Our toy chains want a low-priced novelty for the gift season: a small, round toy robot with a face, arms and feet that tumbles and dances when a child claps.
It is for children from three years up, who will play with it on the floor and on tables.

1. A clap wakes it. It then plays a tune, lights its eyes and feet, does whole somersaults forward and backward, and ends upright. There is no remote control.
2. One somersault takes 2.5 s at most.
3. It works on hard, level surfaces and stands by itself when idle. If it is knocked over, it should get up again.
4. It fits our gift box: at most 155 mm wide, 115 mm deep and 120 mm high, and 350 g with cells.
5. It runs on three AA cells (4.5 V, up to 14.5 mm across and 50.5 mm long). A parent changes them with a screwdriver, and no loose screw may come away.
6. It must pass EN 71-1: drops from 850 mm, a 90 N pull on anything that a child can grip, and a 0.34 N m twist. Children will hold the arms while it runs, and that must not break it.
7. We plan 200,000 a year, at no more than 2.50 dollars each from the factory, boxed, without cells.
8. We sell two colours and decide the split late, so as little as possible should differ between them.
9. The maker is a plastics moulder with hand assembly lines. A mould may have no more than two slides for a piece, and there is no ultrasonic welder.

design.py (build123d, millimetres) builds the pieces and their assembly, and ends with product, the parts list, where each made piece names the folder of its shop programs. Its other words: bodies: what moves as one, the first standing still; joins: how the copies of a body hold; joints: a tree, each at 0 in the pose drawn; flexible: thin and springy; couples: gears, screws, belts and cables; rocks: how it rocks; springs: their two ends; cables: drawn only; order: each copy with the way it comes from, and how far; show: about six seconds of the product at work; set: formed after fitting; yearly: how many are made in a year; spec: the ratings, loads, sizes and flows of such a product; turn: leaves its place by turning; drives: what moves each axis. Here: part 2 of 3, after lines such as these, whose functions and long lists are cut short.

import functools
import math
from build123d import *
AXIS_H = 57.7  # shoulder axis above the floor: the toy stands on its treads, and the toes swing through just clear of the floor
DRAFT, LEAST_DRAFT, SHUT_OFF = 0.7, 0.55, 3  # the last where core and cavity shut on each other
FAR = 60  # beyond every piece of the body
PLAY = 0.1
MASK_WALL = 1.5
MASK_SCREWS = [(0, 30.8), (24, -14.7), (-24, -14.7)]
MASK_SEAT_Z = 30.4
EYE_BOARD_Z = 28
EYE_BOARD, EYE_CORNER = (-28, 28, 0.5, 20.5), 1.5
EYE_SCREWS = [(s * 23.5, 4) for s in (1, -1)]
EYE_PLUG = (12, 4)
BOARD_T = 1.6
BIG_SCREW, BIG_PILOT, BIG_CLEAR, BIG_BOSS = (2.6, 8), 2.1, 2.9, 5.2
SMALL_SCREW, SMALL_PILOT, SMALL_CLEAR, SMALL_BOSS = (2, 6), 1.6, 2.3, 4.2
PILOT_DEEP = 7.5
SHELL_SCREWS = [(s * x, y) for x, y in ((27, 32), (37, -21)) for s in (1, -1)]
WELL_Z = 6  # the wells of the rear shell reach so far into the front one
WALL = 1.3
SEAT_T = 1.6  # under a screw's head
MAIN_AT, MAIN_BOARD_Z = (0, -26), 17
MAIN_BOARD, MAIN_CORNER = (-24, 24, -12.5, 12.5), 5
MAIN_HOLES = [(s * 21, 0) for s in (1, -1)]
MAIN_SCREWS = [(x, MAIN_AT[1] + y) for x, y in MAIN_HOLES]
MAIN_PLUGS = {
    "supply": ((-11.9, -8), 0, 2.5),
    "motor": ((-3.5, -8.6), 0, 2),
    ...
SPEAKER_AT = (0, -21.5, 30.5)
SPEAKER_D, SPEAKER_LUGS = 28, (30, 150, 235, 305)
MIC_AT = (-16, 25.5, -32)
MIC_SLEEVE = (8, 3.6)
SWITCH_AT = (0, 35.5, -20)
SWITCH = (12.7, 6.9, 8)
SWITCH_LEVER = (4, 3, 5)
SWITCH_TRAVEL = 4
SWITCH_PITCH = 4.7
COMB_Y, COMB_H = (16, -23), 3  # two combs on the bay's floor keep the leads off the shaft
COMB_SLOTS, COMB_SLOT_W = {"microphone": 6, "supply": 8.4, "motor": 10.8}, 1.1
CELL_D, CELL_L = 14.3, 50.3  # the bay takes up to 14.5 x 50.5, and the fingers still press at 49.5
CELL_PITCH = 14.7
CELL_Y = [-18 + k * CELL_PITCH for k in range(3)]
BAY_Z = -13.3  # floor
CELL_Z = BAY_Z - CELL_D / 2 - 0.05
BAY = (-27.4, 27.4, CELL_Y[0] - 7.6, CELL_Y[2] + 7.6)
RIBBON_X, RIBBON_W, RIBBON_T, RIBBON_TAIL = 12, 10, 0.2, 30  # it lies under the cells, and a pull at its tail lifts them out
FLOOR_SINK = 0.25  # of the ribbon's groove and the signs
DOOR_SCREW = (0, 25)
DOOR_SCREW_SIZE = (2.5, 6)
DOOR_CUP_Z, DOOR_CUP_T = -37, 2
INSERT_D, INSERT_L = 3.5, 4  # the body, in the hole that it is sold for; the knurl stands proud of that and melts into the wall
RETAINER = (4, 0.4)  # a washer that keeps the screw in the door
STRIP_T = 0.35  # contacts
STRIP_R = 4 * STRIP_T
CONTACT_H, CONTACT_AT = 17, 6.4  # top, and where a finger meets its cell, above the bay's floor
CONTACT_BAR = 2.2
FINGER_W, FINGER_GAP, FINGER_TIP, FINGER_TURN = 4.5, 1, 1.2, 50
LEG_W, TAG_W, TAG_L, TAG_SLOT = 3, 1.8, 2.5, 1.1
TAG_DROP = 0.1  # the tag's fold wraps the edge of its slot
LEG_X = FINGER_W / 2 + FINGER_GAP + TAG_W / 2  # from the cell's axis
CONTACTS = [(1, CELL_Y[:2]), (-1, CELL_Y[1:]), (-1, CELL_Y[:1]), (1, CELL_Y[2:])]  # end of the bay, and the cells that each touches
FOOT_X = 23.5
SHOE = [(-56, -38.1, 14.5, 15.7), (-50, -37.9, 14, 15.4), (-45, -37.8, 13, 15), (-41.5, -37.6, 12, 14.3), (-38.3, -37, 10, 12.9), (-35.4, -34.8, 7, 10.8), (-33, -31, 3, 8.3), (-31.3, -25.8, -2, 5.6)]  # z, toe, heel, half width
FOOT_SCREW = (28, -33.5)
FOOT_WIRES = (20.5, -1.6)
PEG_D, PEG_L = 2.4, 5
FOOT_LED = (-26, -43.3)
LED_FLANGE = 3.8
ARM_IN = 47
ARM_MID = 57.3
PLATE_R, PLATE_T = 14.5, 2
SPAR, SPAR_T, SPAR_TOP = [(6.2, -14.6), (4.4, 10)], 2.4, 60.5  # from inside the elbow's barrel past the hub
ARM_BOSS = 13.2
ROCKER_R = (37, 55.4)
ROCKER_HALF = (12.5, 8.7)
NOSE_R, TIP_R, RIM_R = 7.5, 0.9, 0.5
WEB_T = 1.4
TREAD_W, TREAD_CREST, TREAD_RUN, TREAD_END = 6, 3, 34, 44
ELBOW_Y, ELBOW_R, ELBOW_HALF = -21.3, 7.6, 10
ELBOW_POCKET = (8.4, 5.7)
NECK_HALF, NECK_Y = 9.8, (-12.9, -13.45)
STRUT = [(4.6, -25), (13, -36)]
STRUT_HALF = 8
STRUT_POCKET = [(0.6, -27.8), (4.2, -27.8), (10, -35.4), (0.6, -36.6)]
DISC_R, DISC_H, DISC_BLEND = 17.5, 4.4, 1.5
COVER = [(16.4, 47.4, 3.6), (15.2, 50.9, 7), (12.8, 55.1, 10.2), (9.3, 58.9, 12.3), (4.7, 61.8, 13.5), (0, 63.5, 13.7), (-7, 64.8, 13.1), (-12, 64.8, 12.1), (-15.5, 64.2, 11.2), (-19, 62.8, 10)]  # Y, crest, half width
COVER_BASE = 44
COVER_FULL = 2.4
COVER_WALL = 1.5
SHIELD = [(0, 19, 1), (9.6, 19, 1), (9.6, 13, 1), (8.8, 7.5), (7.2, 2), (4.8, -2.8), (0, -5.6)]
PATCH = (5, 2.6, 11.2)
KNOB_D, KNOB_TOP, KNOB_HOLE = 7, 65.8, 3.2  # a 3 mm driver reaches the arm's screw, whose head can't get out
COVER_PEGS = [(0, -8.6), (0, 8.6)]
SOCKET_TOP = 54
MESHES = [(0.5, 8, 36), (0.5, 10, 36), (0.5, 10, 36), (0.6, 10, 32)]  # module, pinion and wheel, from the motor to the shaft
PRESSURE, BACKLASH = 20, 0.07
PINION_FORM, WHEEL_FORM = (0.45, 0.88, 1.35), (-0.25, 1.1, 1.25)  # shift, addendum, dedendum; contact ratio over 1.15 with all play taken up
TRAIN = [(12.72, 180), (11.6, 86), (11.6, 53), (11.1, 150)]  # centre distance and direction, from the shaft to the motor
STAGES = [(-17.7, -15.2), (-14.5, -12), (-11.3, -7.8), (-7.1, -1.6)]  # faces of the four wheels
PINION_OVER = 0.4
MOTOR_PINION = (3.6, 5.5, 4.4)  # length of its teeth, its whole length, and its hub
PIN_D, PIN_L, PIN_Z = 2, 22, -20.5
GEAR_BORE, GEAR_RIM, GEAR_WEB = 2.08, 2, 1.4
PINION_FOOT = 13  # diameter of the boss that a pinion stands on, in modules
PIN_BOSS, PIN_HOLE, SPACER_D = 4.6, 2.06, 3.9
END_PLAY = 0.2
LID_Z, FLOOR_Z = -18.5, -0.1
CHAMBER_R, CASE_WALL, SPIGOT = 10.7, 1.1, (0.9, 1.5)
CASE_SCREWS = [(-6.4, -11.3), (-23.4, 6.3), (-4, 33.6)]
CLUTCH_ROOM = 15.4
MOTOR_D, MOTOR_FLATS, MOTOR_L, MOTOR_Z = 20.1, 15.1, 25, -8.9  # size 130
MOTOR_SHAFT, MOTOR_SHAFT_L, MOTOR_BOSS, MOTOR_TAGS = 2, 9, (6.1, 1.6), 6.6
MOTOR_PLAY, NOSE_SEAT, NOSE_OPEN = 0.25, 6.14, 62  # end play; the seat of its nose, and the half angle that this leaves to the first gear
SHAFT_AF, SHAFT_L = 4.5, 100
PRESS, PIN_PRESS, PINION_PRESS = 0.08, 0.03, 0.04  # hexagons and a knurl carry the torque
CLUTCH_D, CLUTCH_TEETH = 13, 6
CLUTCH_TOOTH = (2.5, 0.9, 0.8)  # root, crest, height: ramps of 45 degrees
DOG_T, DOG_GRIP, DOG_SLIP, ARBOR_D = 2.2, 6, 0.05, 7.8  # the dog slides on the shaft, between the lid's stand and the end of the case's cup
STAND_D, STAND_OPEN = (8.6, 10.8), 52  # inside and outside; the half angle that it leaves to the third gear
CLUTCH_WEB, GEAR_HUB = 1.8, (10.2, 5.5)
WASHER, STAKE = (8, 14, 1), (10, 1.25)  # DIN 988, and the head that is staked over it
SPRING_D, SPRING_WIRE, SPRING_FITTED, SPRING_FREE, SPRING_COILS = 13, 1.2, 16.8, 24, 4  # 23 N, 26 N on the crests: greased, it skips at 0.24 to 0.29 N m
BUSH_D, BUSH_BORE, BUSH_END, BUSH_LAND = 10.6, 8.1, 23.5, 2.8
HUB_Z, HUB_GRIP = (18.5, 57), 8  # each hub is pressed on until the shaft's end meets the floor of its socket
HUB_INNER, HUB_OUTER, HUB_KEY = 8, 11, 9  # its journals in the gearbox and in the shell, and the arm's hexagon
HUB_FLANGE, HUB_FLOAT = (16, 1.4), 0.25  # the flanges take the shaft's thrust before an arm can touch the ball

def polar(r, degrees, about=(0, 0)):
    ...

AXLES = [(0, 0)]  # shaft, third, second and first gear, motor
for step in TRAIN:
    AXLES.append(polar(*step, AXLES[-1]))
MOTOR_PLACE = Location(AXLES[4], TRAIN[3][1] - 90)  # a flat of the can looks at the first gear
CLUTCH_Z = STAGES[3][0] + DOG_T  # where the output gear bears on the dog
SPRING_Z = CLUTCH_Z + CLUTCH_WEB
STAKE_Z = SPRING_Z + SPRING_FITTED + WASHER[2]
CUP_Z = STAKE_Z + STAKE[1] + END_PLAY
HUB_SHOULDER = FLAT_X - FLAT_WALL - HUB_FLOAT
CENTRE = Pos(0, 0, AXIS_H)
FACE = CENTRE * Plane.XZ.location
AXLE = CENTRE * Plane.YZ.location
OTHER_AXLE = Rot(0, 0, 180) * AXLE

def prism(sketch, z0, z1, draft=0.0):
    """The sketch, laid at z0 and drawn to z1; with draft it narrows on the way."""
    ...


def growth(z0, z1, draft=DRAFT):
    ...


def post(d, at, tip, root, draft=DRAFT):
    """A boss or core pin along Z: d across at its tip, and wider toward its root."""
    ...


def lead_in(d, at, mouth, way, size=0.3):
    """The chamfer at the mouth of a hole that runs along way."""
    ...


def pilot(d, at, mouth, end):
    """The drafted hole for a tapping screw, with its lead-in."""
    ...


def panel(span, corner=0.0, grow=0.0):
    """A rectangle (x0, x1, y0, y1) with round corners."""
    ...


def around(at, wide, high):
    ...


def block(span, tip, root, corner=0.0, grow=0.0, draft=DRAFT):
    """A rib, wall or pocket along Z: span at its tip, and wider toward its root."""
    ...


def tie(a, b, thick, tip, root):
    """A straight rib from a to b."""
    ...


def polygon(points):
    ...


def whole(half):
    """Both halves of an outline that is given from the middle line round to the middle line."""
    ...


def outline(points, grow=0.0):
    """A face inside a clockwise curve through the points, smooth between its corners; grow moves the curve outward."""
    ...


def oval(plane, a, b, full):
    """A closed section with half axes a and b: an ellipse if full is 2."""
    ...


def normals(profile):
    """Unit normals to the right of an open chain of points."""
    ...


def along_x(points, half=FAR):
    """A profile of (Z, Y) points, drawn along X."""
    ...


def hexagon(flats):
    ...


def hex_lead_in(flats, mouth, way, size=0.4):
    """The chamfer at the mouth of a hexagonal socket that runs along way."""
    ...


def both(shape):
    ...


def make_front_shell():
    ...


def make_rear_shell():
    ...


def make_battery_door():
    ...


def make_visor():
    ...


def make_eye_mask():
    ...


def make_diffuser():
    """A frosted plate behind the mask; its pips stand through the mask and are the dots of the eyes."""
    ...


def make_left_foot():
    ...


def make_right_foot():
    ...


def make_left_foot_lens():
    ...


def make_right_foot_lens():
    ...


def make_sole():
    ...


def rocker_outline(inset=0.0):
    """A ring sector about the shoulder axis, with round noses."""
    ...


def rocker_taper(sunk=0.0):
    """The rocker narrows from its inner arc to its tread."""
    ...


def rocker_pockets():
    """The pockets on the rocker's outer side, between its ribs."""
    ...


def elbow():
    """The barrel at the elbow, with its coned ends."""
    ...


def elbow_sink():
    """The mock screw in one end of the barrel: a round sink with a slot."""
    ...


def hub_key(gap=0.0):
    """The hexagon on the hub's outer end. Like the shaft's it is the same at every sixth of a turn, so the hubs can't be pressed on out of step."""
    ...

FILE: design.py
def shoulder_plate(grow=0.0):
    with BuildSketch() as plate:
        Circle(PLATE_R + grow)
        add(panel((0.5 - NECK_HALF, NECK_HALF - 0.5, NECK_Y[1] - 0.5, 0), grow=grow))
    return plate.sketch


@functools.cache
def make_arm():
    middle = Plane.XY.offset(ARM_MID)
    with BuildPart() as rocker:
        for way in (1, -1):
            add(prism(rocker_outline(), ARM_MID, ARM_MID + way * (ROCKER_HALF[0] + 0.5), DRAFT))
        add(rocker_taper(), mode=Mode.INTERSECT)
        fillet(rocker.edges().filter_by(lambda edge: all(abs((edge @ t).Z - ARM_MID) > 1 for t in (0, 1))), RIM_R)
    with BuildPart() as tread:
        with BuildSketch(middle):
            with BuildLine():
                crown = CenterArc((0, 0), AXIS_H, 270 - TREAD_RUN, 2 * TREAD_RUN)
                ends = [polar(ROCKER_R[1] - 0.3, 270 + way * TREAD_END) for way in (-1, 1)]
                TangentArc(crown @ 0, ends[0], tangent=-(crown % 0))
                TangentArc(crown @ 1, ends[1], tangent=crown % 1)
                Line(*ends)
            make_face()
        extrude(amount=TREAD_W / 2, both=True, taper=6)
        flank = [(ROCKER_R[0] + 2, TREAD_W / 2 - PLAY), (ROCKER_R[1] - 0.5, TREAD_W / 2 - PLAY), (AXIS_H + PLAY, TREAD_CREST / 2)]
        add(Solid.revolve(polygon([(0, r, ARM_MID + h) for r, h in flank] + [(0, r, ARM_MID - h) for r, h in flank[::-1]]), 360, Axis.Z), mode=Mode.INTERSECT)
    (x0, y0), (x1, y1) = STRUT
    with BuildPart() as arm:
        add([rocker.part, tread.part])
        for way in (1, -1):
            add(prism(polygon([(x0, y0), (x1, y1), (0, -ROCKER_R[0] - 1), (-x1, y1), (-x0, y0)]), ARM_MID, ARM_MID + way * STRUT_HALF, DRAFT))
        pockets = [rocker_pockets(), *both(prism(polygon(STRUT_POCKET), ARM_MID + STRUT_HALF + 1, ARM_MID + WEB_T / 2, DRAFT))]
        add(pockets + [p.mirror(middle) for p in pockets], mode=Mode.SUBTRACT)
        add(elbow())
        add(both(elbow_sink()), mode=Mode.SUBTRACT)
        neck = [(ARM_IN, NECK_Y[0]), (ARM_MID, NECK_Y[1]), (ARM_MID, ELBOW_Y), (ARM_MID - ELBOW_R + 1.5, ELBOW_Y), (ARM_MID - ELBOW_R + 0.5, ELBOW_Y + 2.5), (ARM_IN, -DISC_R + 2)]
        add(along_x(neck) & block((-NECK_HALF, NECK_HALF, -FAR, 0), ARM_IN, ARM_MID, grow=-growth(ARM_IN, ARM_MID)))
        half, r = ELBOW_POCKET  # cores out the barrel from the side of the ball
        with BuildPart(mode=Mode.SUBTRACT):
            add(along_x([(ARM_IN - 1, ELBOW_Y + 0.4 + r + 0.15), (ARM_MID, ELBOW_Y + 0.4 + r), (ARM_MID, ELBOW_Y + 0.4 - r), (ARM_IN - 1, ELBOW_Y + 0.4 - r - 0.15)]))
            add(Solid.make_cylinder(r, 2 * FAR, Plane((-FAR, ELBOW_Y + 0.4, ARM_MID), (0, 0, -1), (1, 0, 0))))
            add(block((-half + 0.2, half - 0.2, -FAR, 0), ARM_MID + ELBOW_R, ARM_IN - 1), mode=Mode.INTERSECT)
        add(prism(shoulder_plate(), ARM_IN, ARM_IN + PLATE_T))
        add(both(tie(*SPAR, SPAR_T, SPAR_TOP, ARM_IN + 1) & bulge(COVER_WALL + 0.3)))
        add(post(ARM_BOSS, (0, 0), HUB_Z[1] + SEAT_T, ARM_IN + 1))
        add([post(PEG_D + 2.2, at, SOCKET_TOP, ARM_IN + 1) for at in COVER_PEGS])
        add([hub_key(0.06), hex_lead_in(HUB_KEY + 0.06, ARM_IN, 1), post(BIG_CLEAR, (0, 0), HUB_Z[1], HUB_Z[1] + SEAT_T, 0)], mode=Mode.SUBTRACT)
        add([post(PEG_D, at, ARM_IN + PLATE_T, SOCKET_TOP) for at in COVER_PEGS], mode=Mode.SUBTRACT)
    return arm.part


@functools.cache
def bulge(inset=0.0):
    """The shoulder cover's body, or one that lies inset inside it."""
    sections = []
    for (y, crest, half), n in zip(COVER, normals([(row[1], row[0]) for row in COVER])):
        plane = Plane((0, y + inset * n.Y, COVER_BASE), (1, 0, 0), (0, 1, 0))
        sections.append(oval(plane, half - inset * max(-n.X, 0.6), crest - COVER_BASE + inset * n.X, COVER_FULL))
    return Solid.make_loft(sections)


def elbow_notch():
    """Where the cover gives way to the neck and the barrel."""
    with BuildPart() as notch:
        add(along_x([(ARM_IN - 1, NECK_Y[0] + 0.15), (ARM_MID, NECK_Y[1] + 0.1), (ARM_MID, -30), (ARM_IN - 1, -30)], 20))
        add(Solid.make_cylinder(ELBOW_R + 0.3, 40, Plane((-20, ELBOW_Y, ARM_MID), (0, -1, 0), (1, 0, 0))))
    return notch.part


def disc(lift=0.0):
    """The dished disc next to the ball, or one that stands lift higher."""
    rim, top = (0.1 - DISC_R, ARM_IN + 1.1 + lift), (6 - DISC_R, ARM_IN + DISC_H + lift)
    with BuildPart() as dish:
        with BuildSketch(Plane.YZ):
            with BuildLine():
                Polyline(top, (0, top[1]), (0, ARM_IN), (-DISC_R, ARM_IN), rim)
                RadiusArc(rim, top, 12)
            make_face()
        revolve(axis=Axis.Z)
    return dish.part


@functools.cache
def make_shoulder_cover():
    wide, high, y = PATCH
    with BuildPart() as knob:
        add(post(KNOB_D - 0.8, (0, 0), KNOB_TOP, ARM_MID, 6))
        fillet(knob.edges().group_by(Axis.Z)[-1], 1)
    with BuildPart() as hollow:
        add(bulge(COVER_WALL))
        add([prism(shoulder_plate(PLAY), ARM_IN - 1, ARM_IN + PLATE_T), post(KNOB_HOLE, (0, 0), KNOB_TOP, ARM_MID)])
        add([post(PEG_D - PLAY, at, SOCKET_TOP - 4.5, KNOB_TOP) for at in COVER_PEGS], mode=Mode.SUBTRACT)
    with BuildPart() as cover:
        add([disc(), bulge()])
        split(bisect_by=Plane.XY.offset(ARM_IN))
        add(elbow_notch(), mode=Mode.SUBTRACT)
        fillet(cover.edges().filter_by(GeomType.BSPLINE).filter_by_position(Axis.Z, ARM_IN + 1, ARM_IN + DISC_H).sort_by(SortBy.LENGTH)[-1], DISC_BLEND)
        for lift, grow in ((0.3, 0), (0.6, -1)):  # a raised shield with a border, which runs on over the disc
            add((bulge(-lift) + disc(lift)) & prism(outline(whole(SHIELD), grow), ARM_IN, 2 * FAR))
        add(bulge(-0.9) & prism(panel(around((0, y), wide, high), 0.6), ARM_IN, 2 * FAR))
        add(knob.part)
        split(bisect_by=Plane.XY.offset(ARM_IN))
        add(hollow.part, mode=Mode.SUBTRACT)
        add(elbow_notch(), mode=Mode.SUBTRACT)
    return cover.part


def teeth(stage, wheel):
    """The section of a stage's involute wheel or pinion, with a tooth on +X."""
    module, count = MESHES[stage][0], MESHES[stage][2 if wheel else 1]
    shift, addendum, dedendum = WHEEL_FORM if wheel else PINION_FORM
    pitch, angle = module * count / 2, math.radians(PRESSURE)
    base, tip, root = pitch * math.cos(angle), pitch + module * (addendum + shift), pitch - module * (dedendum - shift)
    involute = lambda a: math.tan(a) - a
    thick = module * (math.pi / 2 + 2 * shift * math.tan(angle)) - BACKLASH / 2
    half = lambda r: math.degrees(thick / (2 * pitch) + involute(angle) - involute(math.acos(min(base / r, 1))))
    start = max(base, root)
    foot = math.degrees(math.asin(start / root * math.sin(math.radians(half(start)))))  # under the base circle a tooth keeps its thickness
    flank, edges = (start, (start + tip) / 2, tip), []
    for k in range(count):
        at, after = 360 * k / count, 360 * (k + 1) / count
        edges += [Edge.make_three_point_arc(*(polar(r, at + side * half(r)) for r in flank)) for side in (-1, 1)]
        edges.append(Edge.make_line(polar(tip, at - half(tip)), polar(tip, at + half(tip))))
        edges.append(Edge.make_line(polar(root, at + foot), polar(root, after - foot)))
        if start > root:
            edges += [Edge.make_line(polar(root, at + side * foot), polar(start, at + side * half(start))) for side in (-1, 1)]
    return Face(Wire(edges))


@functools.cache
def compound_gear(stage):
    """The wheel of one stage with the pinion of the next; its web is flush with its lower face, which takes the gates."""
    (low, high), (module, _, count) = STAGES[stage], MESHES[stage]
    end = STAGES[stage + 1][1] + PINION_OVER
    with BuildPart() as gear:
        add(prism(teeth(stage, True), low, high))
        add(post(module * count - 2 * GEAR_RIM, (0, 0), low + GEAR_WEB, high, 2), mode=Mode.SUBTRACT)
        add(post(PINION_FOOT * MESHES[stage + 1][0], (0, 0), high, low + GEAR_WEB, 2))
        add(prism(teeth(stage + 1, False), high, end))
        add([post(GEAR_BORE, (0, 0), low, end, 0), lead_in(GEAR_BORE, (0, 0), end, -1, 0.2)], mode=Mode.SUBTRACT)
    return gear.part


def make_first_gear():
    return compound_gear(0)


def make_second_gear():
    return compound_gear(1)


def make_third_gear():
    return compound_gear(2)


def make_motor_pinion():
    low, (face, long, hub) = MOTOR_Z - MOTOR_SHAFT_L, MOTOR_PINION
    with BuildPart() as pinion:
        add(prism(teeth(0, False), low, low + face))
        add(post(hub, (0, 0), low + face, low + long, 0))
        add([post(MOTOR_SHAFT - PINION_PRESS, (0, 0), low, low + long, 0), lead_in(MOTOR_SHAFT - PINION_PRESS, (0, 0), low + long, -1)], mode=Mode.SUBTRACT)
    return pinion.part


def clutch_teeth(gap):
    """Radial ridges under the output gear's web, which ride out of the dog's grooves under too much torque."""
    root, crest, high = CLUTCH_TOOTH
    corners = ((1, root, CLUTCH_Z), (1, crest, CLUTCH_Z - high - gap), (-1, crest, CLUTCH_Z - high - gap), (-1, root, CLUTCH_Z))
    section = polygon([(ARBOR_D / 2 + 1.2 - 15 * gap, side * (wide / 2 + gap), z) for side, wide, z in corners])
    return [Solid.extrude(section, (3, 0, 0)).rotate(Axis.Z, 360 * k / CLUTCH_TEETH) for k in range(CLUTCH_TEETH)]


def arbor(gap=0.0):
    return post(ARBOR_D + gap, (0, 0), STAKE_Z, CLUTCH_Z, LEAST_DRAFT)


def make_output_gear():
    """It lifts along the dog's round arbor when the clutch skips; on the hexagon, friction would lock it."""
    (low, high), (hub, long) = STAGES[3], GEAR_HUB
    with BuildPart() as gear:
        add(prism(teeth(3, True), low, high))
        add([post(CLUTCH_D + 0.8, (0, 0), CLUTCH_Z, low, 2), post(CLUTCH_D + 0.8, (0, 0), SPRING_Z, high, 2)], mode=Mode.SUBTRACT)
        add([post(hub, (0, 0), SPRING_Z + long, SPRING_Z, LEAST_DRAFT), *clutch_teeth(0)])
        add(arbor(PLAY), mode=Mode.SUBTRACT)
    return gear.part


def clutch_dog(staked=True):
    """A grooved flange on an arbor, whose end is heat-staked over the spring's washer."""
    low, (head, high), bore = STAGES[3][0], STAKE, SHAFT_AF + 1
    spare = high * (head**2 - ARBOR_D**2) / (ARBOR_D**2 - (bore + 0.2) ** 2)
    with BuildPart() as dog:
        add(post(CLUTCH_D, (0, 0), CLUTCH_Z, low))
        add(clutch_teeth(0.02), mode=Mode.SUBTRACT)
        add([arbor(), post(head, (0, 0), STAKE_Z, STAKE_Z + high, 0) if staked else post(ARBOR_D - 2 * growth(0, high + spare, 2), (0, 0), STAKE_Z + high + spare, STAKE_Z, 2)])
        add([prism(hexagon(SHAFT_AF + DOG_SLIP), low, low + DOG_GRIP), lead_in(SHAFT_AF + 0.2, (0, 0), low + DOG_GRIP, -1, 0.4)], mode=Mode.SUBTRACT)
        add(post(bore, (0, 0), low + DOG_GRIP, FAR, LEAST_DRAFT), mode=Mode.SUBTRACT)
    return dog.part


def make_clutch_dog():
    return clutch_dog()


def ring(inner, outer, high):
    with BuildPart() as part:
        with BuildSketch():
            Circle(outer / 2)
            Circle(inner / 2, mode=Mode.SUBTRACT)
        extrude(amount=high)
    return part.part


def make_clutch_spring():
    return ring(SPRING_D - 2 * SPRING_WIRE, SPRING_D, SPRING_FITTED)


def make_clutch_washer():
    return ring(*WASHER)


def make_shaft():
    with BuildPart() as shaft:
        add(prism(hexagon(SHAFT_AF), -SHAFT_L / 2, SHAFT_L / 2))
    return shaft.part


def make_arm_hub():
    """It makes the hexagon round from the gearbox to the arm, and runs in both the gearbox's bush and the shell."""
    (d, thick), end, journal = HUB_FLANGE, SHAFT_L / 2, BUSH_END + 1
    with BuildPart() as hub:
        add([post(HUB_INNER, (0, 0), HUB_Z[0], journal, 0), post(HUB_INNER, (0, 0), journal, HUB_SHOULDER - thick, LEAST_DRAFT)])
        add([post(d, (0, 0), HUB_SHOULDER - thick, HUB_SHOULDER), post(HUB_OUTER, (0, 0), ARM_IN - PLAY, HUB_SHOULDER, 0), hub_key()])
        chamfer(hub.edges().group_by(Axis.Z)[0] + hub.edges().group_by(Axis.Z)[-1], 0.4)
        add(prism(hexagon(SHAFT_AF - PRESS), end - HUB_GRIP, end), mode=Mode.SUBTRACT)
        mouth = SHAFT_AF + 2 * growth(HUB_Z[0], end - HUB_GRIP, LEAST_DRAFT)
        add([prism(hexagon(mouth), HUB_Z[0], end - HUB_GRIP, LEAST_DRAFT), hex_lead_in(mouth, HUB_Z[0], 1, 0.3), hex_lead_in(SHAFT_AF - 0.6, end - HUB_GRIP, 1, 0.3)], mode=Mode.SUBTRACT)
        add(pilot(BIG_PILOT, (0, 0), HUB_Z[1], end), mode=Mode.SUBTRACT)
    return hub.part


def chamber(grow=0.0):
    """The outline of the gear chamber: round the shaft, the first gear, the motor and the third gear."""
    with BuildSketch() as sketch:
        Polygon(*(AXLES[k] for k in (0, 3, 4, 1)), align=None)
        offset(amount=CHAMBER_R + grow)
    return sketch.sketch


def motor_outline(grow=0.0):
    with BuildSketch() as sketch:
        Circle(MOTOR_D / 2 + grow)
        Rectangle(2 * MOTOR_D, MOTOR_FLATS + 2 * grow, mode=Mode.INTERSECT)
    return sketch.sketch


def bush_bore(side, root):
    """A straight land at the bush's end bears the hub; behind it the bore has draft, and holds grease."""
    land = side * (BUSH_END - BUSH_LAND)
    return [post(BUSH_BORE, (0, 0), side * BUSH_END, land, 0), post(BUSH_BORE, (0, 0), land, root, 1)]


def gear_pins():
    """Each compound gear's place, and the face that its pinion runs against."""
    return [(AXLES[3 - stage], STAGES[stage + 1][1] + PINION_OVER + END_PLAY) for stage in range(3)]


@functools.cache
def make_gearbox_case():
    back, end, seat = FLOOR_Z + CASE_WALL, CUP_Z + CASE_WALL, gear_pins()[2][1]
    taper = lambda sketch, z0, z1: prism(sketch, z0, z1, LEAST_DRAFT)
    with BuildPart() as hollow:
        add(taper(chamber(), LID_Z, FLOOR_Z))
        add([post(PIN_BOSS - 0.2, at, z, FLOOR_Z + 1, LEAST_DRAFT) for at, z in gear_pins()], mode=Mode.SUBTRACT)
        add([post(SMALL_BOSS, at, LID_Z - 1, FLOOR_Z + 1, LEAST_DRAFT) for at in CASE_SCREWS], mode=Mode.SUBTRACT)
        add(taper(motor_outline(0.22).moved(MOTOR_PLACE), FLOOR_Z - 0.5, CUP_Z))
        add(post(CLUTCH_ROOM - 0.2, (0, 0), CUP_Z, FLOOR_Z - 1, LEAST_DRAFT))
    with BuildPart() as case:
        add(taper(chamber(CASE_WALL), LID_Z, back))
        add(taper(motor_outline(CASE_WALL + 0.22).moved(MOTOR_PLACE), FLOOR_Z, end))
        add([post(CLUTCH_ROOM + 2 * CASE_WALL - 0.2, (0, 0), end, FLOOR_Z, LEAST_DRAFT), post(BUSH_D, (0, 0), BUSH_END, CUP_Z)])
        add([post(SMALL_BOSS, at, back, LID_Z, LEAST_DRAFT) for at in CASE_SCREWS])
        add([post(PIN_BOSS, at, PIN_Z + PIN_L + CASE_WALL, FLOOR_Z) for at, _ in gear_pins()])
        add(hollow.part, mode=Mode.SUBTRACT)
        add(bush_bore(1, CUP_Z), mode=Mode.SUBTRACT)
        add(motor_window(CUP_Z, end), mode=Mode.SUBTRACT)
        for at, z in gear_pins():
            add([post(PIN_D - PIN_PRESS, at, PIN_Z + PIN_L, seat, 0), lead_in(PIN_D - PIN_PRESS, at, seat, 1)], mode=Mode.SUBTRACT)
            if z < seat - 1:  # the boss only spaces the gear
                add(post(PIN_D + 0.2, at, seat + 0.2, z, LEAST_DRAFT), mode=Mode.SUBTRACT)
        for at in CASE_SCREWS:
            add([*pilot(SMALL_PILOT, at, LID_Z, LID_Z + PILOT_DEEP), post(SMALL_PILOT + 0.3, at, LID_Z + PILOT_DEEP + CASE_WALL, back)], mode=Mode.SUBTRACT)
    return case.part


def motor_window(z0, z1):
    """Lets out the motor's rear bearing and its two terminals."""
    return block(around((0, 0), 2 * MOTOR_TAGS + 3, MOTOR_BOSS[0] + 1), z0, z1, 2, draft=0).moved(MOTOR_PLACE)


def opening(at, way, half, top):
    """The sector that is cut from a ring on the lid, where a wheel passes."""
    return prism(polygon([at, *(polar(CHAMBER_R, way + k * half, at) for k in (-1, 0, 1))]), top, LID_Z, DRAFT)


@functools.cache
def make_gearbox_lid():
    back, (thick, high) = LID_Z - CASE_WALL, SPIGOT
    with BuildPart() as spigot:
        add(prism(chamber(-0.06) - chamber(-0.06 - thick), LID_Z, LID_Z + high))
        add([post(SMALL_BOSS + 0.5, at, LID_Z, LID_Z + 2, 0) for at in CASE_SCREWS], mode=Mode.SUBTRACT)
    at, top = AXLES[4], MOTOR_Z - MOTOR_PLAY
    with BuildPart() as nose_seat:  # centres the motor's boss and keeps the motor in its cup
        add(post(NOSE_SEAT + 2 * CASE_WALL + 0.2, at, top, LID_Z))
        add([post(NOSE_SEAT - 2 * growth(top, LID_Z, LEAST_DRAFT), at, LID_Z, top, LEAST_DRAFT), lead_in(NOSE_SEAT, at, top, -1)], mode=Mode.SUBTRACT)
        add(opening(at, TRAIN[3][1] + 180, NOSE_OPEN, top), mode=Mode.SUBTRACT)
    (inner, outer), top = STAND_D, STAGES[3][0] - END_PLAY
    with BuildPart() as stand:  # keeps the clutch's dog in its place
        add(post(outer, (0, 0), top, LID_Z, LEAST_DRAFT))
        add(post(inner - 2 * growth(top, LID_Z, LEAST_DRAFT), (0, 0), LID_Z, top, LEAST_DRAFT), mode=Mode.SUBTRACT)
        add(opening((0, 0), TRAIN[0][1], STAND_OPEN, top), mode=Mode.SUBTRACT)
    with BuildPart() as lid:
        with BuildSketch(Plane.XY.offset(back)):
            add(chamber(CASE_WALL))
            with Locations(*CASE_SCREWS):
                Circle(SMALL_BOSS / 2 + 0.2)
        extrude(amount=CASE_WALL)
        add([spigot.part, nose_seat.part, stand.part])
        add(post(BUSH_D, (0, 0), -BUSH_END, LID_Z))
        for (at, _), (low, _) in zip(gear_pins(), STAGES):  # a spacer holds each gear at its height
            add([post(PIN_BOSS, at, PIN_Z - CASE_WALL, LID_Z), post(SPACER_D, at, low - END_PLAY, LID_Z, LEAST_DRAFT)])
            add([post(PIN_HOLE, at, PIN_Z - PLAY, LID_Z, 0), post(PIN_HOLE, at, LID_Z, low, LEAST_DRAFT), lead_in(PIN_HOLE, at, low - END_PLAY, -1)], mode=Mode.SUBTRACT)
        add(bush_bore(-1, LID_Z), mode=Mode.SUBTRACT)
        add([post(SMALL_CLEAR, at, back, LID_Z, 0) for at in CASE_SCREWS], mode=Mode.SUBTRACT)
    return lid.part


def board(span, corner, screws):
    with BuildPart() as pcb:
        with BuildSketch():
            add(panel(span, corner))
            with Locations(*screws):
                Circle(SMALL_CLEAR / 2, mode=Mode.SUBTRACT)
        extrude(amount=BOARD_T)
    return pcb.part


def make_main_board():  # its parts look backward
    return board(MAIN_BOARD, MAIN_CORNER, MAIN_HOLES)


def make_eye_board():
    return board(EYE_BOARD, EYE_CORNER, EYE_SCREWS)


def finger():
    """The angle at the root of a contact's finger and its straight length, such that its crest meets the cell's end."""
    r = STRIP_R + STRIP_T
    drop, rise = CONTACT_H - CONTACT_BAR - 0.5 - CONTACT_AT, BAY[1] - STRIP_T - CELL_L / 2
    reach = math.hypot(drop, rise - STRIP_R - r)
    straight = math.sqrt(reach**2 - (STRIP_R + r) ** 2)
    return math.degrees(math.atan2(rise - STRIP_R - r, drop) + math.asin((STRIP_R + r) / reach)), straight


def bent_strip(top, x0, x1, runs):
    """Strip that starts down the Y axis at top, its underside on z = 0; runs are lengths and (angle,) bends, positive toward +Z."""
    at, way, edges = Vector(top, 0), Vector(-1, 0), [Edge.make_line((top, 0), (top, STRIP_T))]
    for run in runs:
        up = Vector(way.Y, -way.X) * STRIP_T
        if isinstance(run, tuple):
            pivot = at + up * (1 + STRIP_R / STRIP_T if run[0] > 0 else -STRIP_R / STRIP_T)
            swing = lambda p, share: pivot + (p - pivot).rotate(Axis.Z, -run[0] * share)
            edges += [Edge.make_three_point_arc(p, swing(p, 0.5), swing(p, 1)) for p in (at, at + up)]
            at, way = swing(at, 1), way.rotate(Axis.Z, -run[0])
        else:
            edges += [Edge.make_line(p, p + way * run) for p in (at, at + up)]
            at += way * run
    edges.append(Edge.make_line(at, at + Vector(way.Y, -way.X) * STRIP_T))
    return prism(Face(Wire(edges)), x0, x1).moved(Plane.YZ.location)


def flat_tag():
    return TAG_DROP + math.pi / 2 * (STRIP_R + STRIP_T / 2) + TAG_L

def contact(cells, folded=True):
    """A bar with a spring finger for each cell, and two legs whose solder tags are folded under the bay's floor after fitting. Y rises from that floor."""
    middles = [(k - (cells - 1) / 2) * CELL_PITCH for k in range(cells)]
    leg, top = middles[-1] + LEG_X, CONTACT_H - CONTACT_BAR
    angle, straight = finger()
    with BuildPart() as strip:
        with BuildSketch():
            add(panel((TAG_W / 2 - LEG_W - leg, leg - TAG_W / 2 + LEG_W, top, CONTACT_H)))
            add(both(panel((leg - TAG_W / 2, leg - TAG_W / 2 + LEG_W, 0, top))))
        extrude(amount=STRIP_T)
        for x in middles:
            add(bent_strip(top, x - FINGER_W / 2, x + FINGER_W / 2, [0.5, (angle,), straight, (-FINGER_TURN,), FINGER_TIP]))
        for x in (leg, -leg):
            add(bent_strip(0, x - TAG_W / 2, x + TAG_W / 2, [TAG_DROP, (90,), TAG_L] if folded else [flat_tag()]))
    return strip.part


def make_single_contact():
    return contact(1)


def make_double_contact():
    return contact(2)


def turned(points):
    """A round part from its (radius, z) profile."""
    with BuildPart() as part:
        with BuildSketch(Plane.XZ):
            Polygon(*points, align=None)
        revolve(axis=Axis.Z)
    return part.part


def pan_head_screw(d, length, head, high, point):
    with BuildPart() as screw:
        tip = [(0.1 * d, -length), (d / 2, 0.8 * d - length)] if point else [(0.38 * d, -length), (d / 2, 0.12 * d - length)]
        add(turned([(0, -length), *tip, (d / 2, 0), (head / 2, 0), (head / 2, high), (0, high)]))
        fillet(screw.edges().group_by(Axis.Z)[-1], 0.42 * high)
        with Locations((0, 0, high)):  # cross recess
            Box(0.55 * head, 0.12 * head, high, mode=Mode.SUBTRACT)
            Box(0.12 * head, 0.55 * head, high, mode=Mode.SUBTRACT)
    return screw.part


def make_large_screw():
    return pan_head_screw(*BIG_SCREW, 4.9, 2.16, True)


def make_small_screw():
    return pan_head_screw(*SMALL_SCREW, 3.8, 1.66, True)


def make_door_screw():
    return pan_head_screw(*DOOR_SCREW_SIZE, 5, 2.1, False)


def make_door_insert():
    d = DOOR_SCREW_SIZE[0]
    return turned([(d / 2, -INSERT_L), (INSERT_D / 2, -INSERT_L), (INSERT_D / 2, 0), (d / 2, 0)])


def make_screw_retainer():
    return ring(DOOR_SCREW_SIZE[0] - PRESS, *RETAINER)


def make_gear_pin():
    with BuildPart() as pin:
        add(post(PIN_D, (0, 0), 0, PIN_L, 0))
        chamfer(pin.edges().filter_by(GeomType.CIRCLE), 0.2)
    return pin.part


def make_cell():
    r, top = CELL_D / 2, CELL_L - 1.2
    return turned([(0, 0), (r - 0.4, 0), (r, 0.5), (r, top - 0.5), (r - 0.4, top), (2.55, top), (2.55, CELL_L), (0, CELL_L)])


def make_cell_ribbon():
    """Its fixed end is glued in the floor's groove; it runs under the cells, round the last one, and its tail lies on them."""
    r = CELL_D / 2 + FLOOR_SINK + 0.05 - RIBBON_T
    with BuildPart() as ribbon:
        with BuildSketch(Plane.YZ):
            with BuildLine():
                for radius in (r, r + RIBBON_T):
                    turn = CenterArc((CELL_Y[2], CELL_Z), radius, -90, 180)
                    Line(turn @ 1, (BAY[2] + 1.5, CELL_Z + radius))
                    Line(turn @ 0, (CELL_Y[2] - RIBBON_TAIL, CELL_Z - radius))
                Line((BAY[2] + 1.5, CELL_Z + r), (BAY[2] + 1.5, CELL_Z + r + RIBBON_T))
                Line((CELL_Y[2] - RIBBON_TAIL, CELL_Z - r), (CELL_Y[2] - RIBBON_TAIL, CELL_Z - r - RIBBON_T))
            make_face()
        extrude(amount=RIBBON_W / 2, both=True)
    return ribbon.part


def make_foot_led():
    with BuildPart() as led:
        add(post(3, (0, 0), 0, 5.16, 0))
        fillet(led.edges().group_by(Axis.Z)[-1], 1.4)
        add([post(LED_FLANGE, (0, 0), 0, 1, 0), *both(block((1, 1.5, -0.25, 0.25), 0, -4, draft=0))])
    return led.part


def make_motor():
    with BuildPart() as motor:
        add(prism(motor_outline(), 0, 5 - MOTOR_L))
        fillet(motor.faces().sort_by(Axis.Z)[-1].edges(), 0.9)
        add(prism(motor_outline(-0.5), 5 - MOTOR_L, -MOTOR_L))  # end cap
        add(post(MOTOR_BOSS[0], (0, 0), MOTOR_BOSS[1], -MOTOR_L - 1.5, 0))
        add(post(MOTOR_SHAFT + 0.04, (0, 0), MOTOR_BOSS[1], -2.6, 0), mode=Mode.SUBTRACT)
        add(both(block(around((MOTOR_TAGS, 0), 0.4, 2), -MOTOR_L, -MOTOR_L - 3, draft=0)))
    return motor.part


def make_motor_shaft():  # its end has a straight knurl, which bites into the pinion
    with BuildPart() as shaft:
        add(post(MOTOR_SHAFT, (0, 0), -2.5, MOTOR_SHAFT_L, 0))
        chamfer(shaft.edges().group_by(Axis.Z)[-1], 0.2)
    return shaft.part


def make_motor_capacitor():
    with BuildPart() as capacitor:
        add(post(4.5, (0, 0), -1, 1, 0))
        fillet(capacitor.edges().filter_by(GeomType.CIRCLE), 0.7)
        Box(2 * MOTOR_TAGS - 0.4, 0.5, 0.5)  # its leads reach the motor's terminals
    return capacitor.part


def make_speaker():
    r = SPEAKER_D / 2
    with BuildPart() as speaker:
        add(turned([(0, -1), (2.5, -1.2), (4.9, -1.8), (9.2, -0.4), (r - 2, -0.4), (r - 2, 0), (r, 0), (r, -1.1), (r - 2.3, -1.1), (r - 2.6, -3.1), (6.75, -3.1), (6.75, -5), (0, -5)]))
        add(block(around((0, -8.9), 5.1, 3.6), -3.1, -3.9, draft=0))  # solder terminals
    return speaker.part


def make_microphone():
    with BuildPart() as capsule:
        add(post(6, (0, 0), 0, 2.7, 0))
        fillet(capsule.edges().group_by(Axis.Z)[-1], 0.25)
        add(both(post(1.3, (1.1, 0), 0, -0.2, 0)))  # solder pads
    return capsule.part


def make_microphone_sleeve():
    d, long = MIC_SLEEVE
    return turned([(2.98, 0), (d / 2, 0), (d / 2, long), (2, long), (2, 2.7), (2.98, 2.7)])


def make_switch_body():
    long, wide, high = SWITCH
    with BuildPart() as body:
        add(block(around((0, 0), long, wide), 0, high, draft=0))
        add(block(around((0, 0), SWITCH_LEVER[0] + SWITCH_TRAVEL + 0.2, SWITCH_LEVER[1] + 0.2), high - 1, high, draft=0), mode=Mode.SUBTRACT)
        add([block(around((k * SWITCH_PITCH, 0), 1.2, 0.4), 0, -3.2, draft=0) for k in (-1, 0, 1)])
    return body.part


def make_switch_lever():
    with BuildPart() as lever:
        add(block(around((-SWITCH_TRAVEL / 2, 0), *SWITCH_LEVER[:2]), SWITCH[2] - 0.95, SWITCH[2] + SWITCH_LEVER[2], draft=0))
    return lever.part


def gear_turns():
    """The angle of each gear, from the shaft to the motor, at which its teeth stand in the gaps of the one before."""
    turns = [0]
    for (_, way), (_, pinion, wheel) in zip(TRAIN, MESHES[::-1]):
        turns.append(way + 180 - (180 - (way - turns[-1]) * wheel) / pinion)
    return turns


def on_axle(k, z=0.0):
    return AXLE * Location((*AXLES[k], z), gear_turns()[k])


def on_face(at, z, backward=False):
    return FACE * Pos(*at[:2], z) * Rot(180 * backward, 0, 0)


def in_bay(end, cells):
    return FACE * Plane((end * BAY[1], sum(cells) / len(cells), BAY_Z), (0, end, 0), (-end, 0, 0)).location


def spot(frame, x, y, z):
    return [round(v, 2) for v in (frame * Pos(x, y, z)).position]


if __name__ == "__main__":
    large, small, arm, cover, sole, led = make_large_screw(), make_small_screw(), make_arm(), make_shoulder_cover(), make_sole(), make_foot_led()
    hub, pin, cell = make_arm_hub(), make_gear_pin(), make_cell()
    single, double = make_single_contact(), make_double_contact()
    motor_at = AXLE * MOTOR_PLACE * Pos(0, 0, MOTOR_Z) * Rot(180, 0, 0)
    mic_at, switch_at = on_face(MIC_AT, MIC_AT[2] + MIC_SLEEVE[1], True), on_face(SWITCH_AT, SWITCH_AT[2], True)
    assembly = Compound(
        children=[
            FACE * make_front_shell(),  # Front shell-1
            FACE * make_rear_shell(),  # Rear shell-1
            FACE * make_battery_door(),  # Battery door-1
            FACE * make_visor(),  # Visor-1
            FACE * make_eye_mask(),  # Eye mask-1
            FACE * make_diffuser(),  # Eye diffuser-1
            on_face((0, 0), EYE_BOARD_Z - BOARD_T) * make_eye_board(),  # Eye board-1
            on_face(MAIN_AT, MAIN_BOARD_Z) * Rot(0, 180, 0) * make_main_board(),  # Main board-1
            on_face(SPEAKER_AT, SPEAKER_AT[2]) * Rot(0, 0, 180) * make_speaker(),  # Speaker-1
            mic_at * make_microphone(),  # Microphone-1
            mic_at * make_microphone_sleeve(),  # Microphone sleeve-1
            switch_at * make_switch_body(),  # Power switch-1
            switch_at * make_switch_lever(),  # Power switch lever-1
            *[in_bay(*place) * double for place in CONTACTS[:2]],  # Double contact
            *[in_bay(*place) * single for place in CONTACTS[2:]],  # Single contact
            *[FACE * Pos(0, y, CELL_Z) * Rot(0, 90 * (-1) ** k, 0) * Pos(0, 0, -CELL_L / 2) * cell for k, y in enumerate(CELL_Y)],  # Cell
            on_face((RIBBON_X, 0), 0) * make_cell_ribbon(),  # Cell ribbon-1
            on_face(DOOR_SCREW, DOOR_CUP_Z + WALL + INSERT_L) * make_door_insert(),  # Door insert-1
            on_face(DOOR_SCREW, DOOR_CUP_Z, True) * make_screw_retainer(),  # Screw retainer-1
            on_face(DOOR_SCREW, DOOR_CUP_Z - DOOR_CUP_T, True) * make_door_screw(),  # Door screw-1
            CENTRE * make_left_foot(),  # Left foot-1
            CENTRE * make_right_foot(),  # Right foot-1
            CENTRE * make_left_foot_lens(),  # Left foot lens-1
            CENTRE * make_right_foot_lens(),  # Right foot lens-1
            *[CENTRE * Pos(side * FOOT_X, 0, 0) * sole for side in (1, -1)],  # Sole
            *[CENTRE * Pos(side * FOOT_X, *FOOT_LED) * led for side in (1, -1)],  # Foot LED
            AXLE * make_gearbox_case(),  # Gearbox case-1
            AXLE * make_gearbox_lid(),  # Gearbox lid-1
            motor_at * make_motor(),  # Motor-1
            motor_at * make_motor_shaft(),  # Motor shaft-1
            motor_at * Pos(0, 0, -MOTOR_L - 2.6) * make_motor_capacitor(),  # Motor capacitor-1
            on_axle(4) * make_motor_pinion(),  # Motor pinion-1
            on_axle(3) * make_first_gear(),  # First gear-1
            on_axle(2) * make_second_gear(),  # Second gear-1
            on_axle(1) * make_third_gear(),  # Third gear-1
            *[on_axle(k, PIN_Z) * pin for k in (3, 2, 1)],  # Gear pin
            AXLE * make_output_gear(),  # Output gear-1
            AXLE * make_clutch_dog(),  # Clutch dog-1
            on_axle(0, SPRING_Z) * make_clutch_spring(),  # Clutch spring-1
            on_axle(0, SPRING_Z + SPRING_FITTED) * make_clutch_washer(),  # Clutch washer-1
            AXLE * make_shaft(),  # Shaft-1
            *[frame * hub for frame in (AXLE, OTHER_AXLE)],  # Arm hub
            *[frame * arm for frame in (AXLE, OTHER_AXLE)],  # Arm
            *[frame * cover for frame in (AXLE, OTHER_AXLE)],  # Shoulder cover
            *[frame * Pos(0, 0, HUB_Z[1] + SEAT_T) * large for frame in (AXLE, OTHER_AXLE)],  # Arm screw
            *[on_face(at, WELL_Z - SEAT_T, True) * large for at in SHELL_SCREWS],  # Shell screw
            *[on_face((side * FOOT_SCREW[0], FOOT_SCREW[1]), PLAY, True) * large for side in (1, -1)],  # Foot screw
            *[on_face(at, MASK_SEAT_Z - MASK_WALL, True) * small for at in MASK_SCREWS],  # Mask screw
            *[on_face(at, EYE_BOARD_Z - BOARD_T, True) * small for at in EYE_SCREWS],  # Board screw
            *[on_face(at, MAIN_BOARD_Z - BOARD_T, True) * small for at in MAIN_SCREWS],  # Board screw
            *[AXLE * Pos(*at, LID_Z - CASE_WALL) * Rot(180, 0, 0) * small for at in CASE_SCREWS],  # Gearbox screw
        ]
    )


def lead(d, colour, points):
    """A wire inside the ball, through points of the face frame."""
    spots = [Vector(spot(FACE, *p)) for p in points]
    ways = [((b - p).normalized() if b != p else Vector()) + ((p - a).normalized() if a != p else Vector()) for a, p, b in zip(spots[:1] + spots, spots, spots[1:] + spots[-1:])]
    return {"d": d, "finish": f"{colour} plastic", "through": [["body", list(p), [round(v, 2) for v in way.normalized()]] for p, way in zip(spots, ways)]}


def into_plug(name, pole):
    """The last points of a wire: into the first (pole -1) or the last pin (pole 1) of a socket on the main board."""
    at, turn, span = MAIN_PLUGS[name]
    x, y = polar(pole * span / 2, turn, at)
    return [(MAIN_AT[0] - x, MAIN_AT[1] + y, z) for z in (MAIN_BOARD_Z - 11, MAIN_BOARD_Z - BOARD_T)]


def through_comb(name, pole, y):
    """The points on both sides of a comb; the two wires of a pair lie one on the other in their slot."""
    return [(COMB_SLOTS[name], y + way * 1.5, BAY_Z + WALL + 1.2 + 0.57 * pole) for way in (1, -1)]


def beside(points, dx, dy=0.0, dz=0.0):
    return [(x + dx, y + dy, z + dz) for x, y, z in points]


def wiring():
    """Beyond the lower comb the leads of the rear half have 100 mm free, so that they are plugged in with the shells lying side by side.
    Shut, that loop lies under the gearbox."""
    tag_x, tag_z, pin_z = BAY[1] - TAG_L, BAY_Z + WALL + 0.3, SWITCH_AT[2] + 3
    loops = {
        "supply": [(6.5, -31, -9), (-4, -35, -8), (-17, -31, -7), (-19, -22, -6), (-9, -18, -5), (6, -19, -3), (15, -25, -2), (13, -32.5, 0)],
        "motor": [(12.5, -31, -9.5), (20, -31.5, -8), (25, -24, -7), (20, -16, -7), (6, -15, -7.5), (-10, -22, -2), (-11, -30, -2), (-1.5, -34, -1)],
        "microphone": [(6.5, -31.5, -13), (13, -33, -19), (9, -35.5, -24), (-3, -36, -25), (-15, -34, -21), (-22, -32.5, -12), (-20, -34, -3), (-14, -35, 1)],
    }
    home = lambda name, pole: [*through_comb(name, pole, COMB_Y[1]), *beside(loops[name], 0.3 * pole, 0, 0.55 * pole), *into_plug(name, pole)]
    down = lambda name, pole: [*through_comb(name, pole, COMB_Y[0]), *home(name, pole)]
    wires = [
        lead(1.1, "red", [(tag_x, CELL_Y[2] + LEG_X, tag_z), (23.5, 18, -7), (17, 27, -8), (5, 35, -10), (0, SWITCH_AT[1], pin_z)]),
        lead(1.1, "red", [(-SWITCH_PITCH, SWITCH_AT[1], pin_z), (-3.5, 33.5, -11.5), (3, 28, -10), (8, 22, -11), *down("supply", -1)]),
        lead(1.1, "black", [(-tag_x, CELL_Y[0] + LEG_X, tag_z), (-19, -14.5, -10.5), (-2, -13, -10.3), (6, -15.5, -8.6), *home("supply", 1)]),
    ]
    for pole, colour in ((-1, "red"), (1, "black")):
        step = -pole * 0.6
        x, y, _ = (MOTOR_PLACE * Pos(-pole * MOTOR_TAGS, 0)).position
        start = [(MOTOR_Z + MOTOR_L + 2.8, y, -x), (22.5, y + 2 * pole - 1, -x - 2.5)]
        wires.append(lead(1.1, colour, [*start, *beside([(22, 24, 1), (19, 23, -5), (13, 21.5, -9.5)], 0, step, -step), *down("motor", pole)]))
        x, y, z = SPEAKER_AT
        wires.append(lead(0.8, "white", [(x + 2 * step, y + 8.9, z - 3.9), *beside([(-4, -13, 22.5), (-14, -14, 21), (-24, -15.5, 20), (-28.5, -18, 12), (-25, -19.4, 3.5)], 0, -step), *into_plug("speaker", pole)]))
        x, y, z = MIC_AT
        wires.append(lead(0.8, colour, [(x + 1.1 * pole, y, z + MIC_SLEEVE[1] + 0.2), (x + 1.1 * pole, y, -23), *beside([(-10, 25, -16), (0, 24, -13), (5, 21, -11)], 0, 0, -step), *down("microphone", pole)]))
        x, y = EYE_PLUG
        wires.append(lead(0.8, colour, [*beside([(x, y, EYE_BOARD_Z - BOARD_T), (x, y, 19.5), (x, -1, 14.5), (11.5, -8, 10), (10.5, -12, 3.5)], step), *into_plug("eyes", pole)]))
        for side, name in ((1, "left foot"), (-1, "right foot")):
            y, z = FOOT_LED
            out = [(FOOT_X - pole * 1.25, z - 3.5, -y), (FOOT_X - pole * 4.2, z - 3, -y - 1), (FOOT_X - pole * 5, z - 4.5, -y - 6)]
            across = [(FOOT_X + 4.5, -49, 12), (FOOT_X + 1.5, -50.5, 5)] if pole < 0 else [(FOOT_X - 5, -50, 12), (FOOT_X - 4.2, -50.5, 5.5)]
            up = beside([(FOOT_WIRES[0], -48, -FOOT_WIRES[1]), (FOOT_WIRES[0], -43, -FOOT_WIRES[1]), (22.4, -36, 1.5), (24, -27, 1.5), (20.5, -23.5, 1.5), (19, -29.5, 1.5)], 0.8 * step)
            wires.append(lead(0.8, colour, [*[(side * x, y, z) for x, y, z in out + across + up], *into_plug(name, pole)]))
    return wires


def copies(name, count):
    return [f"{name}-{k + 1}" for k in range(count)]


def copies_of(counts):
    return [copy for count, names in counts.items() for name in names.split(", ") for copy in copies(name, count)]


def put(names, way=None, travel=FAR):
    return {"put": names.split(", ") if isinstance(names, str) else names, **({"from": way, "travel": travel} if way else {})}


def moulded(folder, material, finish):
    return {"folder": folder, "material": material, "finish": finish}


def ratio(stage):
    _, pinion, wheel = MESHES[stage]
    return -wheel / pinion


def shaft_joint(name, k):
    return {"name": name, "type": "hinge", "on": "body", "moves": name, "at": spot(AXLE, *AXLES[k], 0), "axis": LEFT}


LEFT, RIGHT, BACK, FRONT, UP, DOWN = [1, 0, 0], [-1, 0, 0], [0, 1, 0], [0, -1, 0], [0, 0, 1], [0, 0, -1]
WHITE, CYAN, LIME, NATURAL = "#dfddd2 plastic", "#679aa1 plastic", "#d4ee7a plastic", "#f2f2ec plastic"
LARGE, SMALL = ({"bought": f"TAPPING {d}x{length}"} for d, length in (BIG_SCREW, SMALL_SCREW))
MOTOR = "small brushed DC motor 130, 4.5 V, 10000 rpm, stall 0.0045 N m at 1.5 A, knurled shaft"
SLIDE_SWITCH = "slide switch SPDT, 12.7 x 6.9, 4 mm travel, lever 5"
# The rockers stand on the floor, and the ball turns right round between them, in 1.3 s at best. For that the ball is balanced
# about the shaft within 100 g mm, while the arms' weight resists 740 g mm at the treads' ends. Getting up from a fall asks 0.14 N m.
ON_SHAFT = {1: "Shaft, Output gear, Clutch dog, Clutch spring, Clutch washer", 2: "Arm hub, Arm, Shoulder cover, Arm screw"}
IN_BALL = {
    1: "Front shell, Rear shell, Battery door, Door insert, Door screw, Screw retainer, Visor, Eye mask, Eye diffuser, Eye board, Main board, Speaker, Microphone, Microphone sleeve, "
    "Power switch, Cell ribbon, Left foot, Right foot, Left foot lens, Right foot lens, Gearbox case, Gearbox lid, Motor, Motor capacitor",
    2: "Single contact, Double contact, Sole, Foot LED, Foot screw",
    3: "Cell, Gear pin, Mask screw, Gearbox screw",
    4: "Shell screw, Board screw",
}
ABUSE = [
    {"on": "Arm-1", "newtons": 90, "way": LEFT, "at": spot(AXLE, 0, -sum(ROCKER_R) / 2, ARM_MID)},
    {"on": "Left foot-1", "newtons": 90, "way": DOWN, "at": spot(CENTRE, FOOT_X, SHOE[4][1], SHOE[4][0])},
    {"joint": "shoulders", "newton_metres": 0.34},
]

product = {
    "name": "Sound-activated tumbling toy robot",
    "yearly": 200000,
    "pieces": {
        "Front shell": moulded("front_shell", "ABS", WHITE),
        "Rear shell": moulded("rear_shell", "ABS", WHITE),
        "Battery door": moulded("battery_door", "ABS", WHITE),
        "Visor": moulded("visor", "PC", "clear #46c088"),
        "Eye mask": moulded("eye_mask", "ABS", "#00452e plastic"),
        "Eye diffuser": moulded("eye_diffuser", "PS", LIME),
        "Left foot": moulded("left_foot", "ABS", WHITE),
        "Right foot": moulded("right_foot", "ABS", WHITE),
        "Left foot lens": moulded("left_foot_lens", "ABS", LIME),
        "Right foot lens": moulded("right_foot_lens", "ABS", LIME),
        "Sole": moulded("sole", "ABS", WHITE),
        "Arm": moulded("arm", "ABS", CYAN),
        "Shoulder cover": moulded("shoulder_cover", "ABS", CYAN),
        "Gearbox case": moulded("gearbox_case", "ABS", "#e8c22a plastic"),
        "Gearbox lid": moulded("gearbox_lid", "ABS", "#e8c22a plastic"),
        "Motor pinion": moulded("motor_pinion", "PA6", NATURAL),
        "First gear": moulded("first_gear", "acetal (POM)", NATURAL),
        "Second gear": moulded("second_gear", "acetal (POM)", NATURAL),
        "Third gear": moulded("third_gear", "acetal (POM)", NATURAL),
        "Output gear": moulded("output_gear", "acetal (POM)", NATURAL),
        "Clutch dog": {**moulded("clutch_dog", "acetal (POM)", NATURAL), "set": True},
        "Arm hub": moulded("arm_hub", "acetal (POM)", NATURAL),
        "Clutch spring": {"folder": "clutch_spring", "material": "spring steel", "finish": "steel"},
        "Shaft": {"folder": "shaft", "material": "steel C45", "finish": "steel"},
        "Single contact": {"folder": "single_contact", "material": "spring steel", "finish": "nickel", "flexible": True, "set": True},
        "Double contact": {"folder": "double_contact", "material": "spring steel", "finish": "nickel", "flexible": True, "set": True},
        "Main board": {"folder": "main_board", "material": "FR4", "finish": "green"},
        "Eye board": {"folder": "eye_board", "material": "FR4", "finish": "white"},
        "Motor": {"bought": MOTOR, "material": "steel", "finish": "zinc steel", "grams": 16.6},
        "Motor shaft": {"bought": MOTOR, "material": "steel", "finish": "steel", "grams": 0.3},
        "Motor capacitor": {"bought": "ceramic disc capacitor 100 nF 50 V, motor suppression", "material": "ceramic", "finish": "orange plastic", "grams": 0.15},
        "Speaker": {"bought": "toy speaker with film cone, 28 mm, 8 ohm, 0.5 W", "material": "zinc steel", "finish": "zinc steel", "grams": 5.5},
        "Microphone": {"bought": "electret microphone 6027, -42 dB", "material": "aluminium", "finish": "aluminium", "grams": 0.25},
        "Microphone sleeve": {"bought": "rubber holder for a 6 mm capsule", "material": "silicone", "finish": "black rubber", "grams": 0.1},
        "Power switch": {"bought": SLIDE_SWITCH, "material": "zinc steel", "finish": "zinc steel", "grams": 1.54},
        "Power switch lever": {"bought": SLIDE_SWITCH, "material": "pom", "finish": "black plastic", "grams": 0.3},
        "Foot LED": {"bought": "LED 3", "finish": "clear green"},
        "Cell": {"bought": "CELL AA", "grams": 23},
        "Cell ribbon": {"bought": "woven polyester ribbon, 10 x 0.2", "material": "fabric", "finish": "black fabric", "flexible": True, "grams": 0.1},
        "Gear pin": {"bought": f"ISO2338 {PIN_D}x{PIN_L}"},
        "Door screw": {"bought": "ISO7045 M{}x{}".format(*DOOR_SCREW_SIZE)},
        "Door insert": {"bought": f"INSERT M{DOOR_SCREW_SIZE[0]}x{INSERT_L}"},
        "Screw retainer": {"bought": "nylon retaining washer for M2.5, 4 x 0.4", "material": "PA6", "finish": NATURAL},
        "Clutch washer": {"bought": "shim ring 8 x 14 x 1, steel, DIN 988", "material": "steel", "finish": "steel"},
        **dict.fromkeys(("Arm screw", "Shell screw", "Foot screw"), LARGE),
        **dict.fromkeys(("Mask screw", "Board screw", "Gearbox screw"), SMALL),
    },
    "bodies": {
        "arms": copies_of(ON_SHAFT),
        "body": copies_of(IN_BALL),
        "third gear": ["Third gear-1"],
        "second gear": ["Second gear-1"],
        "first gear": ["First gear-1"],
        "rotor": ["Motor shaft-1", "Motor pinion-1"],
        "switch": ["Power switch lever-1"],
    },
    "joins": [
        *([copy, "Shaft-1", "press"] for copy in copies("Arm hub", 2)),
        ["Clutch dog-1", "Clutch washer-1", "stake"],
        *([copy, "Gearbox case-1", "press"] for copy in copies("Gear pin", 3)),
        ["Motor pinion-1", "Motor shaft-1", "press"],
        ["Motor capacitor-1", "Motor-1", "solder"],
        *([f"Shoulder cover-{k}", f"Arm-{k}", "glue"] for k in (1, 2)),
        *(join for k, side in ((1, "Left"), (2, "Right")) for join in ([f"Sole-{k}", f"{side} foot-1", "glue"], [f"{side} foot lens-1", f"{side} foot-1", "glue"], [f"Foot LED-{k}", f"Sole-{k}", "glue"])),
        *([f"{side} foot-1", "Front shell-1", "glue"] for side in ("Left", "Right")),  # the cemented seat takes a pull at the toe off the screwed tab
        ["Speaker-1", "Front shell-1", "glue"],
        ["Power switch-1", "Rear shell-1", "glue"],
        ["Cell ribbon-1", "Rear shell-1", "glue"],
        ["Door insert-1", "Rear shell-1", "press"],  # melted in hot
        ["Screw retainer-1", "Door screw-1", "press"],
        ["Microphone sleeve-1", "Rear shell-1", "press"],
        ["Microphone-1", "Microphone sleeve-1", "press"],
        *([copy, "Rear shell-1", "stake"] for name in ("Single contact", "Double contact") for copy in copies(name, 2)),
    ],
    "joints": [
        {"name": "shoulders", "type": "hinge", "on": "arms", "moves": "body", "at": [0, 0, AXIS_H], "axis": RIGHT},
        *(shaft_joint(name, k + 1) for k, name in enumerate(("third gear", "second gear", "first gear", "rotor"))),
        {"name": "switch", "type": "slide", "on": "body", "moves": "switch", "at": spot(FACE, *SWITCH_AT[:2], SWITCH_AT[2] - SWITCH[2]), "axis": LEFT, "range": [0, SWITCH_TRAVEL]},
    ],
    "couples": [
        {"follows": "third gear", "drive": "shoulders", "ratio": ratio(3), "between": ["Third gear-1", "Output gear-1"]},
        {"follows": "second gear", "drive": "third gear", "ratio": ratio(2), "between": ["Second gear-1", "Third gear-1"]},
        {"follows": "first gear", "drive": "second gear", "ratio": ratio(1), "between": ["First gear-1", "Second gear-1"]},
        {"follows": "rotor", "drive": "first gear", "ratio": ratio(0), "between": ["Motor pinion-1", "First gear-1"]},
    ],
    "springs": [{"copy": "Clutch spring-1", "from": ["arms", spot(AXLE, 0, 0, SPRING_Z)], "to": ["arms", spot(AXLE, 0, 0, SPRING_Z + SPRING_FITTED)]}],
    # Gears, clutch and the plain bushes of the shaft, which turns at 54 rpm at most, run in silicone grease.
    "drives": [{"joint": "shoulders", "by": ["Motor-1", "Motor shaft-1"], "rated": 0.16, "peak": 0.27, "speed": 300, "brake": False}],
    # One rail: three AA cells, 4.5 V, 0.5 A running and 1.5 A stalled; cells > power switch > XH plug > resettable fuse.
    # Motor: H-bridge with a shunt on the main board, PH plug, 26 AWG pair. The power switch cuts it, and so does the controller on a stall.
    # The controller has its own store behind a diode, and reads a tilt switch on the board.
    # Speaker: voice chip, three-way plug. Microphone: transistor stage and the controller's ADC, two-way plug.
    # Eye board (four-way plug) and both foot LEDs (ZH plugs): one lamp transistor. Signal pairs are 30 AWG; no wire crosses the shoulders.
    # A dab of hot melt relieves each soldered end; it and the wires' plugs are not drawn
    "cables": wiring(),
